**Hand-over note: wind chime for a garden and home chain**

I visited the chain's buyer this week. They want a light, decorative wind chime for balconies, porches and open windows. Their customers live in flats, with neighbours close by. The present range is either too heavy for a small hook or ticks like a clock.

**What they need**
- 50,000 a year, at no more than €2.80 ex works, so that it can sell under €15.
- It hangs from ordinary household hooks of 3 to 6 mm wire. Many are stick-on hooks, so it may weigh at most 200 g.
- In the shop each chime hangs still, square to the front, in a display bay 165 mm wide, 100 mm deep and 700 mm high. Nothing may stick out of the bay, however the pieces have turned.
- It starts to sound in a light breeze of 2.5 m/s.
- Clear, high notes between 1.2 and 2.6 kHz, no two alike. It need not be tuned to a scale.
- An irregular rhythm, with no steady beat.
- The owner can quieten it for the night by hand, without tools, and bring the sound back the next day.
- It hangs level to the eye, within 3 degrees.
- Children and cats pull at these things. A 20 N tug on any hanging piece must not bring it off.
- It stays out from spring to autumn, in sun and some rain, without rust stains or rotten cords.
- A warm, natural look, with something bright that catches the sun.

**Our side**

We are a household and gift goods maker with metalworking, woodworking, plastics moulding, finishing and a hand-assembly hall. Our usual suppliers cover castings, glass, ceramics, turned parts, wire goods, textiles, packaging and standard hardware.

**Design reasoning**

**What the brief comes down to**

Three loads matter: a faint wind that must move something, a 20 N tug that must break nothing, and years of damp. The 200 g limit and the price press on every piece.

**1. Thin tubes make the notes**

A struck tube sounds at f = 3.56·K·c/L², with K = √(D² + d²)/4. For aluminium (c about 5,050 m/s) at 8 mm outside and 0.8 mm wall, K is 2.56 mm. Lengths of 142 to 176 mm then give 2.3 to 1.5 kHz. I use six: 142, 153, 157, 160, 165 and 176 mm.

Their 953 mm weighs 18.1 mm² × 953 mm × 2.7 g/cm³ = 47 g. Solid 8 mm rod would weigh 129 g and brass tube 147 g. Either takes the chime well past 200 g.

**2. Two unequal pendulums break the beat**

One striker in a ring of tubes is the simplest chime, but it swings at one period. I hang two pendulums with cords of 315 and 367 mm. To the middle of their wind catchers they measure 362 and 414 mm, so their periods are 2π√(L/g) = 1.2 and 1.3 s, and they drift out of step.

Placed one behind the other with a shared tube between them, the discs would stand 44 mm apart. The turning catchers would then sweep 44 + 66 = 110 mm, too deep for the bay. So they hang side by side under an oblong top, 46 mm apart lengthways and 17 mm across. The 17 mm lets two 8 mm catchers pass face-on with 9 mm between them.

**3. Catching a light breeze**

- Each catcher is an oval of 94 × 66 mm, or 49 cm², in 8 mm pine. It weighs about 19 g and hangs in open air, 84 mm or more below the longest tube.
- At 2.5 m/s the wind presses with 3.75 Pa × 0.0049 m² × 1.2 = 0.022 N. Against a pendulum weight of 0.23 N that is a lean of about 5.5°.
- The 30 mm disc, 135 mm below the top, moves 13 mm. That height is 45 to 56% of the way down the tubes, where they bend most.
- Resting gaps from disc to tube are 3.0 to 4.1 mm at C, D, E and F, and 6.5 and 7.5 mm at B and A.
- The tubes lean too, by up to 8 mm at that height. The net 4 to 5 mm closes whichever of the four small gaps lies downwind, at D only just; A and B wait for a gust.

**4. Quiet by hand**

A knot under the disc would hold it, but nobody could move it. A collar with a screw needs a tool and a turned part. I use a bought tubular rivet, 3 × 0.3 × 8 mm, as a friction sleeve.

The 1.6 mm cord passes its 2.4 mm bore freely. Pliers with a stop then flatten the barrel to 1.1 mm inside, which grips the braid. The barrel spreads to 4 mm, so the disc with its 3.1 mm hole is caught above the 4.5 mm flange. I estimate a grip of 3 to 8 N.

Both discs slide from just under the top down to their catchers, past the lowest tube end at 231 mm. Both leave the factory at 135 mm, among the tubes, and the owner draws them down for the night.

**5. Hanging everything from one board**

The top is pine, 146 × 60 × 15 mm.

- **Tube cords:** drilled and knotted ends would mean a dozen holes to thread. Eleven staples, each driven in one stroke, serve the price better. Each tube hangs in a V of 1.2 mm cord between two staples. Five tubes share one loop; tube A has its own cord.
- **Pendulum cords:** a single cord takes the whole of a tug, so each passes through a 2.2 mm hole to a 4.5 mm knot on the upper face. At 20 N it presses on 12 mm² of wood, 1.7 MPa.
- **Bridle:** four legs run from a knot under the ring through 2.2 mm holes at ±46 and ±16 mm, each to a 4.5 mm knot beneath the top. Staples would spare four holes to drill and thread, but years of wetting loosen them. The knots clear the tube cord that crosses the underside by 1.3 mm; at ±31 mm one would lie on it. The weight of the whole chime acts about 4 mm off centre. With the ring 134 mm up, that tilts the top by about 2°.
- **Thickness:** staples bite 10.4 mm from below, and would break through a 10 mm board. In 15 mm they keep 4.6 mm of wood over them.

**6. Making 50,000**

| Piece | Process | What it asks of the shape |
|---|---|---|
| Top | Planed board drilled, routed, edges rounded, varnished | One 5 mm edge radius on both faces, flat faces to hold by |
| Catchers | Routed from thin planed board, pocketed, edge-drilled in a jig, varnished | 2 mm of wood under the pocket, 2.9 mm beside the cord hole |
| Tubes | Sawn, cross-drilled, anodised and dyed gold | One stock; hole always 15 mm from the end, so one jig setting |
| Discs | 5052 sheet pierced and blanked in a compound die, tumbled, clear anodised | Hole (3.1 mm) wider than the sheet (1.9 mm) |

Bought: welded stainless ring 3 × 20, tubular rivets, type 97 staples in galvanised steel, and black braided polyester cord, which does not rot.

**7. Order of assembly**

1. Pass the bridle cords through the ring and tie them. Thread the four legs down through the top and knot them beneath it, all at one length.
2. Thread the tubes on their cords and staple these to the underside, each tube centred in its V. The staples pinch the cord without piercing it.
3. Knot each pendulum cord through the top, with a second knot below so that it cannot ride up.
4. Thread on a disc, then a sleeve, barrel first.
5. Feed the cord into the catcher's edge, knot it, and pull the knot into the pocket in the back.
6. Set both discs at 135 mm with a gauge and pinch the sleeves.
7. Hang the chime; check level, gaps and sound.

**8. Check against the brief**

- **Hook:** met. The ring is 20 mm inside, about 18 mm clear above the cord loops.
- **Bay:** met. 146 mm wide, 83 mm deep with both catchers edge-on (up to 49 mm of it in front of the hook, so a hook at mid-depth just serves), 623 mm high.
- **Mass:** met, 160 g.
- **Notes:** met by calculation, 1.5 to 2.3 kHz, all different.
- **Breeze:** missed with the wind from behind, otherwise to be tested. The figures assume a catcher face-on to the wind and both discs at 135 mm. In so light a wind a disc reaches only a tube that lies nearly straight downwind. Even at full swing the right disc misses every tube over about 29° of directions, the left over about 9°, which lie within those 29°. A tube must move to stand nearly straight in front of a disc, about 3 mm from it, so that a wind from behind sounds it.
- **Rhythm:** to be judged by ear. The two periods break the beat only with both discs up among the tubes. With one drawn down, the other pendulum plays alone, at the single period I set out to avoid, so both discs leave the factory at 135 mm.
- **Quietening:** to be tested. The travel is enough, but the catchers can still knock softly, as can the lowered right disc against the left catcher. Drawn down to one height, the two discs hang 19 mm apart and can clink together, so the owner's leaflet must set them at two heights, between the tube ends at 231 mm and the left catcher at 315 mm. The grip and the pliers' stop need a pull test.
- **Level:** not shown. The calculated 2° takes the bridle legs as equal; 1 mm between the front and back pairs adds 1.8° and can pass 3°. The legs need a knotting jig, its tolerance still to be worked out.
- **20 N tug:** to be tested. One bridle leg could see about 22 N. I estimate that a staple would hold it to 95 N new but perhaps only 25 N after years of wetting, which is thin. So the four legs pass through the top to knots beneath it, where 22 N presses on 12 mm² of wood, 1.8 MPa. The staples' grip on the tube cords is unproven, and needs its pull test after repeated wetting. So does the catcher's 3.5 mm knot, which presses on only 5.8 mm², 3.4 MPa. A tugged disc slides down and stops at its catcher.
- **Weather:** materials chosen for it; to be tested. The staples' thin zinc is the doubt; if they stain, they must be stainless.
- **Look:** met with varnished pine, gold tubes and bright discs.
- **Price:** not costed; to be worked out against €2.80 before release. One tube stock, staples and bought sleeves serve it.

One trade-off and one open point remain. The tubes hang 15 mm from their ends, not at the node 32 to 39 mm down, so they ring a little shorter; in return, less cord runs beside the tube where it could buzz. And the catchers can brush when they turn edge to edge. A right cord about 50 mm longer would cure that at 670 mm of height. It isn't drawn yet, and must be unless the buyer, still to be asked, counts a soft knock of wood on wood as quiet.

design.py (build123d, millimetres) builds the pieces and their assembly, and ends with product, the parts list, where each made piece names the folder of its shop programs. Its other words: bodies: what moves as one, the first standing still; joins: how the copies of a body hold; joints: a tree, each at 0 in the pose drawn; holds_by: the pair that keeps a setting, or hand, or load; cables: drawn only; order: each copy with the way it comes from, and how far; show: about six seconds of the product at work; stands: false if it is held, hung or bolted down; mounted: what a wall, door or bench holds; set: formed after fitting; slack: loose by nature, but captive; in_place: wound, tied or threaded where it sits; carries: the load of its use; yearly: how many are made in a year; spec: the ratings, loads, sizes and flows of such a product.

FILE: design.py
"""Wind chime: six tubes and two pendulums, strung under a pine top."""
from math import atan2, degrees, hypot, sqrt

from build123d import *


# Top
TOP_L, TOP_T, TOP_CORNER_R, TOP_EDGE_R = 146, 15, 25, 5
TOP_W = 60

# Ring and bridle
RING_D, RING_WIRE = 26, 3  # stock welded ring, 20 inside
RING_RISE = 134  # its centre above the top
CORD_D, KNOT_D = 1.6, 3.5  # cord of the bridle and pendulums; the pendulums' lower knots
WRAP_H, WRAP_R, WRAP_SLANT = 11, 2.2, 30  # the knot under the ring
BRIDLE_X, BRIDLE_Y = 46, 16  # holes through the top, clear of the staples and cords beneath

# Staples
STAPLE_W, STAPLE_L, STAPLE_R = 4.5, 12, 0.8  # type 97 narrow-crown staple
STAPLE_WIRE = 0.8
PLAY = 0.03  # between a cord and the wire that it goes round
PINCH = 0.4  # the staples are driven down onto the tube cord

# Tubes
TUBE_D, TUBE_DROP, TUBE_HOLE_D, TUBE_HOLE_DOWN, TUBE_CORD_D = 8, 55, 2, 15, 1.2
TUBE_WALL = 0.8
TUBE_SINK_D = 2.8  # countersinks spare the cord
END_X, OUTER_X = 53, 36
ROW_Y, MIDDLE_Y, CORNER_Y = 23, 6, -18  # the rows stand round both strikers
LACING = {  # staples in the underside; every tube hangs in an even V
    "left": (-END_X, 14), "back 1": (-OUTER_X, ROW_Y), "back 2": (-12, ROW_Y),
    "middle 1": (9, MIDDLE_Y), "middle 2": (33, MIDDLE_Y),
    "corner 1": (-END_X, CORNER_Y), "corner 2": (-OUTER_X, CORNER_Y),
    "front 1": (-13, -ROW_Y), "front 2": (9, -ROW_Y), "front 3": (29, -ROW_Y), "right": (END_X, -ROW_Y)}
TUBES = {  # length, and the two staples that it hangs midway between
    "A": (153, "corner 1", "corner 2"),
    "B": (157, "left", "back 1"),
    "C": (160, "back 1", "back 2"),
    "D": (142, "front 1", "front 2"),
    "E": (176, "middle 1", "middle 2"),
    "F": (165, "front 3", "right")}
RUNS = [("back 2", "front 1"), ("front 2", "middle 1"), ("middle 2", "front 3"), ("right", "left")]  # here the cord lies along the wood
# Tube A has a cord of its own, with a stopper knot at each end; the other five share a loop, knotted at "middle 2".
KNOTS = {"corner 1": -1, "corner 2": 1, "middle 2": 1}  # the side of its staple, along x, on which each knot lies
TUBE_KNOT_D = 2.8
TAILS = [("middle 2", (12, 0, -6)), ("middle 2", (9, -11, 0)), ("corner 2", (-4, 0, -6))]  # cut ends that leave the knots

# Pendulums
PENDULUMS = [(-26, 1), (20, -16)]  # holes through the top, one further back so that the catchers hang past each other
CORD_HOLE_D = 2.2  # in the top and the catchers
ANCHOR_D = 4.5  # a figure-of-eight knot on the upper face carries each pendulum; one under the top ends each bridle leg
KNOT_DOWN = 2.5  # a second knot, under the top, keeps the cord from riding up
SHORT_DROP, LONG_DROP = 315, 367  # top to catcher
STRIKE_DROP, LOW_DROP = 135, 300  # top to striker: among the tubes, and drawn down clear of them for the night
SHORT_TURN, LONG_TURN = 20, -8  # the catchers turn freely on their cords
STRIKER_D, STRIKER_T = 30, 1.9
STRIKER_HOLE_D = 3.1  # slips over the sleeve before that is pinched
SLEEVE_D, SLEEVE_WALL, SLEEVE_L, FLANGE_D = 3, 0.3, 8, 4.5  # tubular rivet DIN 7340 A, its flange under the striker
SLEEVE_W, SLEEVE_TAPER = 4, 1.2  # pinched on the cord, it spreads wider than the striker's hole; its mouths stay round
SLEEVE_GAP = 1.1  # the pliers close to a stop, and leave the braid this thick
CATCHER_H, CATCHER_W, CATCHER_T, CATCHER_EDGE_R = 94, 66, 8, 1
POCKET_D, POCKET_DEPTH, POCKET_DOWN = 5, 6, 12  # holds the knot, in the back

TOP_Z = CATCHER_H + LONG_DROP
FACE_Z = TOP_Z + TOP_T

UP = (Align.CENTER, Align.CENTER, Align.MIN)
DOWN = (Align.CENTER, Align.CENTER, Align.MAX)


def make_top():
    with BuildPart() as top:
        with BuildSketch():
            RectangleRounded(TOP_L, TOP_W, TOP_CORNER_R)
        extrude(amount=TOP_T)
        fillet(top.faces().filter_by(Plane.XY).edges(), TOP_EDGE_R)
        with Locations(*PENDULUMS):
            Hole(CORD_HOLE_D / 2)
        with GridLocations(2 * BRIDLE_X, 2 * BRIDLE_Y, 2, 2):
            Hole(CORD_HOLE_D / 2)
    return top.part


def make_tube(length):
    """Origin in the cross hole, which runs along x."""
    with BuildPart() as tube:
        with BuildSketch(Plane.XY.offset(TUBE_HOLE_DOWN)):
            Circle(TUBE_D / 2)
            Circle(TUBE_D / 2 - TUBE_WALL, mode=Mode.SUBTRACT)
        extrude(amount=-length)
        with Locations(*[Plane((side * TUBE_D / 2, 0, 0), z_dir=(side, 0, 0)) for side in (-1, 1)]):
            CounterSinkHole(TUBE_HOLE_D / 2, TUBE_SINK_D / 2, TUBE_D / 2, counter_sink_angle=90)
    return tube.part


def make_catcher():
    """Lies on its face, back up, with the cord's end toward +x."""
    with BuildPart() as catcher:
        with BuildSketch():
            Ellipse(CATCHER_H / 2, CATCHER_W / 2)
        extrude(amount=CATCHER_T)
        fillet(catcher.faces().filter_by(Plane.XY).edges(), CATCHER_EDGE_R)
        with Locations((CATCHER_H / 2 - POCKET_DOWN, 0, CATCHER_T)):
            Hole(POCKET_D / 2, POCKET_DEPTH)
        with BuildSketch(Plane.YZ.offset(CATCHER_H / 2)):
            with Locations((0, CATCHER_T / 2)):
                Circle(CORD_HOLE_D / 2)
        extrude(amount=-POCKET_DOWN, mode=Mode.SUBTRACT)
    return catcher.part


def make_striker():
    with BuildPart() as striker:
        with BuildSketch():
            Circle(STRIKER_D / 2)
            Circle(STRIKER_HOLE_D / 2, mode=Mode.SUBTRACT)
        extrude(amount=STRIKER_T)
    return striker.part


def make_sleeve():
    """A tubular rivet, pinched flat above the striker, which lies on its flange at z = 0."""
    round_, flat = (SLEEVE_D, SLEEVE_D), (SLEEVE_W, SLEEVE_GAP + 2 * SLEEVE_WALL)
    sections = {-SLEEVE_WALL: round_, STRIKER_T: round_, STRIKER_T + SLEEVE_TAPER: flat, SLEEVE_L - SLEEVE_TAPER: flat, SLEEVE_L: round_}
    with BuildPart() as sleeve:
        Cylinder(FLANGE_D / 2, SLEEVE_WALL, align=DOWN)
        for wall, mode in ((0, Mode.ADD), (SLEEVE_WALL, Mode.SUBTRACT)):
            for z, (wide, thick) in sections.items():
                with BuildSketch(Plane.XY.offset(z)):
                    Ellipse(wide / 2 - wall, thick / 2 - wall)
            loft(ruled=True, mode=mode)
    return sleeve.part


def make_ring():
    with BuildPart() as ring:
        Torus((RING_D - RING_WIRE) / 2, RING_WIRE / 2)
    return ring.part


def make_staple():
    """Crown along x through the origin, legs up."""
    x, tip = (STAPLE_W - STAPLE_WIRE) / 2, STAPLE_L - STAPLE_WIRE / 2
    with BuildPart() as staple:
        with BuildLine(Plane.XZ) as path:
            FilletPolyline((-x, tip), (-x, 0), (x, 0), (x, tip), radius=STAPLE_R)
        with BuildSketch(Plane(path.line @ 0, z_dir=path.line % 0)):
            Circle(STAPLE_WIRE / 2)
        sweep()
    return staple.part


def bridle_leg(height):
    """A bridle leg comes down from the axis, passes through its hole at +x and ends in a stopper knot under the top."""
    reach = hypot(BRIDLE_X, BRIDLE_Y)
    knot_z = -TOP_T - sqrt(ANCHOR_D**2 - CORD_HOLE_D**2) / 2
    with BuildPart() as leg:
        with BuildLine(Plane.XZ) as path:
            FilletPolyline((WRAP_R / 2, height), (reach, CORD_D / 2), (reach, knot_z), radius=CORD_D)
        with BuildSketch(Plane(path.line @ 0, z_dir=path.line % 0)):
            Circle(CORD_D / 2)
        sweep()
        with Locations((reach, 0, knot_z)):
            Sphere(ANCHOR_D / 2)
    return leg.part


def make_bridle():
    """Two cords through the ring, tied into one knot that four legs leave. Origin on the top's upper face."""
    wire_z = RING_RISE - (RING_D - RING_WIRE) / 2
    loop_r = (RING_WIRE + CORD_D) / 2 + PLAY
    fork_z = wire_z - loop_r - WRAP_H
    leg = bridle_leg(fork_z + CORD_D)
    with BuildPart() as bridle:
        with Locations(*[(side * CORD_D * 0.45, 0, wire_z) for side in (-1, 1)]):
            Torus(loop_r, CORD_D / 2, rotation=(0, 90, 0))
        with Locations((0, 0, fork_z)):
            Cylinder(WRAP_R, WRAP_H, align=UP)
        for height, slant in ((0.15, 0), (0.5, WRAP_SLANT), (0.75, WRAP_SLANT)):
            with Locations((0, 0, fork_z + height * WRAP_H)):
                Torus(WRAP_R, CORD_D, rotation=(0, slant, 0))
        with Locations(*LEG_TURNS):
            add(leg)
    return bridle.part


def make_pendulum_cord(drop):
    """Origin where it leaves the top. It has a knot on the top, one under it, and one in the catcher's pocket."""
    upper = TOP_T + sqrt(ANCHOR_D**2 - CORD_HOLE_D**2) / 2
    lower = drop + POCKET_DOWN - (POCKET_D - KNOT_D) / 2
    with BuildPart() as cord:
        with Locations((0, 0, upper)):
            Cylinder(CORD_D / 2, upper + lower, align=DOWN)
            Sphere(ANCHOR_D / 2)
        with Locations((0, 0, -KNOT_DOWN), (0, 0, -lower)):
            Sphere(KNOT_D / 2)
    return cord.part


def anchor(name):
    return Vector(*LACING[name], TOP_Z - TUBE_CORD_D / 2)


def tube_place(tube):
    a, b = map(anchor, TUBES[tube][1:])
    middle, span = (a + b) / 2, b - a
    return Pos(middle.X, middle.Y, TOP_Z - TUBE_DROP - TUBE_HOLE_DOWN) * Rot(Z=degrees(atan2(span.Y, span.X)))


def catcher_place(drop, turn):
    upright = Plane((0, -CATCHER_T / 2, -CATCHER_H / 2), x_dir=(0, 0, 1), z_dir=(0, 1, 0))
    return Pos(Z=-drop) * Rot(Z=turn) * upright.location


LEG_TURNS = [Rot(Z=degrees(atan2(y, x))) for x in (-BRIDLE_X, BRIDLE_X) for y in (-BRIDLE_Y, BRIDLE_Y)]
LACING_PLACES = [Pos(x, y, TOP_Z - TUBE_CORD_D + PINCH - STAPLE_WIRE / 2) * Rot(Z=90) for x, y in LACING.values()]
LEFT, RIGHT = (Pos(x, y, TOP_Z) for x, y in PENDULUMS)

if __name__ == "__main__":
    staple, catcher, striker, sleeve = make_staple(), make_catcher(), make_striker(), make_sleeve()
    tubes = {tube: make_tube(length) for tube, (length, _, _) in TUBES.items()}
    assembly = Compound(children=[
        Pos(Z=FACE_Z + RING_RISE) * Rot(X=90) * make_ring(),  # Ring-1
        Pos(Z=FACE_Z) * make_bridle(),  # Bridle-1
        Pos(Z=TOP_Z) * make_top(),  # Top-1
        *[place * staple for place in LACING_PLACES],  # Staple
        tube_place("A") * tubes["A"],  # Tube A-1
        tube_place("B") * tubes["B"],  # Tube B-1
        tube_place("C") * tubes["C"],  # Tube C-1
        tube_place("D") * tubes["D"],  # Tube D-1
        tube_place("E") * tubes["E"],  # Tube E-1
        tube_place("F") * tubes["F"],  # Tube F-1
        LEFT * make_pendulum_cord(SHORT_DROP),  # Short cord-1
        LEFT * Pos(Z=-STRIKE_DROP) * sleeve,  # Sleeve-1
        LEFT * Pos(Z=-STRIKE_DROP) * striker,  # Striker-1
        LEFT * catcher_place(SHORT_DROP, SHORT_TURN) * catcher,  # Catcher-1
        RIGHT * make_pendulum_cord(LONG_DROP),  # Long cord-1
        RIGHT * Pos(Z=-STRIKE_DROP) * sleeve,  # Sleeve-2
        RIGHT * Pos(Z=-STRIKE_DROP) * striker,  # Striker-2
        RIGHT * catcher_place(LONG_DROP, LONG_TURN) * catcher,  # Catcher-2
    ])


def cord(*stations, d=TUBE_CORD_D):
    """Taut lengths of tube cord from station to station: (body, point)."""
    return [{"d": d, "finish": "black fabric", "through": [[m, a, (b - a).normalized()], [n, b, (b - a).normalized()]]}
            for (m, a), (n, b) in zip(stations, stations[1:])]


def vee(tube):
    """From one staple down through the tube's cross hole and up to the next."""
    a, b = map(anchor, TUBES[tube][1:])
    holes = [(tube_place(tube) * Pos(X=side * (TUBE_D + TUBE_CORD_D) / 2)).position for side in (-1, 1)]
    clear = (b - a).normalized() * (STAPLE_WIRE + TUBE_CORD_D) / 2
    return cord(("top", a), ("top", a + clear), *[(f"tube {tube}", hole) for hole in holes], ("top", b - clear), ("top", b))


def knot_centre(name):
    return anchor(name) + (KNOTS[name] * (STAPLE_WIRE + TUBE_KNOT_D) / 2, 0, (TUBE_CORD_D - TUBE_KNOT_D) / 2)


def slide_range(drop, at):
    """A sleeve's travel, from the catcher up to the knot under the top."""
    return [at + SLEEVE_WALL - drop, at - SLEEVE_L - KNOT_DOWN - KNOT_D / 2]


def pose(seconds, left, right, **swings):
    angles = dict(zip(("left.tilt", "left.lean", "right.tilt", "right.lean"), left + right))
    return {"move": angles | {f"swing {tube}": swings.get(tube, 0) for tube in TUBES}, "seconds": seconds}


def string(line, *pieces):
    """Steps of assembly: a pendulum's cord is knotted through the top, and its pieces go onto the free end."""
    return [{"put": [line], "in_place": "threaded"}, *[{"put": [piece], "along": line} for piece in pieces]]


STAPLES = [f"Staple-{n + 1}" for n in range(len(LACING))]
BRAID = f"braided polyester cord {CORD_D} mm"
product = {
    "name": "Wind chime",
    "yearly": 50000,
    "pieces": {
        "Ring": {"bought": f"welded round ring {RING_WIRE} x {RING_D - 2 * RING_WIRE}", "material": "stainless steel 304", "finish": "stainless steel"},
        "Top": {"folder": "top", "material": "pine", "finish": "#e4b070 pine"},  # varnished, like the catchers
        # the gold is dyed anodising
        **{f"Tube {tube}": {"folder": f"tube_{tube.lower()}", "material": "aluminium 6063-T6", "finish": "gold"} for tube in TUBES},
        "Catcher": {"folder": "catcher", "material": "pine", "finish": "#e4b070 pine"},
        "Striker": {"folder": "striker", "material": "aluminium 5052-H32", "finish": "polished aluminium"},  # tumbled bright and clear anodised
        "Sleeve": {"bought": f"tubular rivet DIN 7340 A {SLEEVE_D} x {SLEEVE_WALL} x {SLEEVE_L}", "material": "aluminium", "finish": "aluminium", "set": True},
        "Staple": {"bought": f"staple {STAPLE_W}x{STAPLE_L}, type 97", "material": "galvanised steel", "finish": "zinc steel"},
        **{name: {"bought": BRAID, "material": "polyester cord", "finish": "black fabric"} for name in ("Bridle", "Short cord", "Long cord")},
    },
    "stands": False,
    "mounted": ["Ring-1"],  # it only hangs on a hook, where the whole chime sways and turns
    "bodies": {
        "top": ["Ring-1", "Bridle-1", "Top-1", *STAPLES],
        **{f"tube {tube}": [f"Tube {tube}-1"] for tube in TUBES},
        "left pendulum": ["Short cord-1", "Catcher-1"],
        "right pendulum": ["Long cord-1", "Catcher-2"],
        "left striker": ["Sleeve-1", "Striker-1"],
        "right striker": ["Sleeve-2", "Striker-2"],
    },
    "joins": [
        ["Bridle-1", "Ring-1", "tie"],
        ["Bridle-1", "Top-1", "tie"],  # a stopper knot under each of the four holes
        *[[f"Sleeve-{n}", f"Striker-{n}", "stake"] for n in (1, 2)],  # the pinch spreads the rivet over the striker
        ["Short cord-1", "Catcher-1", "tie"],  # a stopper knot in the pocket
        ["Long cord-1", "Catcher-2", "tie"],  # likewise
    ],
    "joints": [
        # a tube swings across its V of cord; it also rocks about its cross hole
        *[{"name": f"swing {tube}", "type": "hinge", "on": "top", "moves": f"tube {tube}", "at": anchor(a),
           "axis": (anchor(b) - anchor(a)).normalized(), "slack": True} for tube, (_, a, b) in TUBES.items()],
        # a pendulum's cord bends under the top and is taken as straight below; the catchers brush when they turn edge to edge
        {"name": "left", "type": "ball", "on": "top", "moves": "left pendulum", "at": LEFT.position, "axis": [0, 0, 1], "slack": True},
        {"name": "right", "type": "ball", "on": "top", "moves": "right pendulum", "at": RIGHT.position, "axis": [0, 0, 1], "slack": True},
        {"name": "left height", "type": "slide", "on": "left pendulum", "moves": "left striker", "at": LEFT.position - (0, 0, STRIKE_DROP),
         "axis": [0, 0, 1], "range": slide_range(SHORT_DROP, STRIKE_DROP), "holds_by": ["Sleeve-1", "Short cord-1"]},
        {"name": "right height", "type": "slide", "on": "right pendulum", "moves": "right striker", "at": RIGHT.position - (0, 0, STRIKE_DROP),
         "axis": [0, 0, 1], "range": slide_range(LONG_DROP, STRIKE_DROP), "holds_by": ["Sleeve-2", "Long cord-1"]},
    ],
    "cables": [
        *[length for tube in TUBES for length in vee(tube)],
        *[length for run in RUNS for length in cord(*[("top", anchor(name)) for name in run])],
        *[length for name, tail in TAILS for length in cord(("top", knot_centre(name)), ("top", knot_centre(name) + tail))],
        *[length for name in KNOTS for length in cord(*[("top", knot_centre(name) + (side * TUBE_KNOT_D / 2, 0, 0)) for side in (-1, 1)], d=TUBE_KNOT_D)],
    ],
    "order": [
        {"put": ["Top-1"]},
        {"put": ["Ring-1"], "from": [0, 0, 1], "travel": 30},
        {"put": ["Bridle-1"], "in_place": "tied"},
        {"put": [f"Tube {tube}-1" for tube in TUBES], "from": [0, 0, -1], "travel": 30},  # threaded on their cords first
        {"put": STAPLES, "from": [0, 0, -1], "travel": 15},
        *string("Short cord-1", "Striker-1", "Sleeve-1", "Catcher-1"),
        *string("Long cord-1", "Striker-2", "Sleeve-2", "Catcher-2"),
    ],
    "show": [
        {"move": {"left.turn": 20, "right.turn": 30}, "seconds": 1.4},
        pose(0.4, (0, -1.3), (0, -1.25)), pose(0.3, (0, -3.5), (0, -3.5), C=7, E=7),
        pose(0.7, (2.2, 2.25), (1.45, 1.25)), pose(0.3, (2.6, 3), (1.8, 2.4), A=-6, D=-6),
        pose(0.7, (-1.3, 1), (-1.1, 0.95)), pose(0.3, (-1.8, 1.8), (-1.5, 2.2), F=-6),
        pose(0.8, (2.35, -1.5), (1, -0.7)), pose(0.3, (3, -1.8), (1.2, -0.9), B=5),
        pose(0.8, (0, 0), (0, 0)),
        {"move": {"left height": STRIKE_DROP - LOW_DROP, "right height": STRIKE_DROP - LOW_DROP}, "seconds": 1.4},  # quiet for the night
    ],
    "carries": [{"on": ["Catcher-2"], "newtons": 20}],  # a tug on a cord
    "spec": {"size": [TOP_L, TOP_W, FACE_Z + RING_RISE + RING_D / 2], "grams": 160},
}
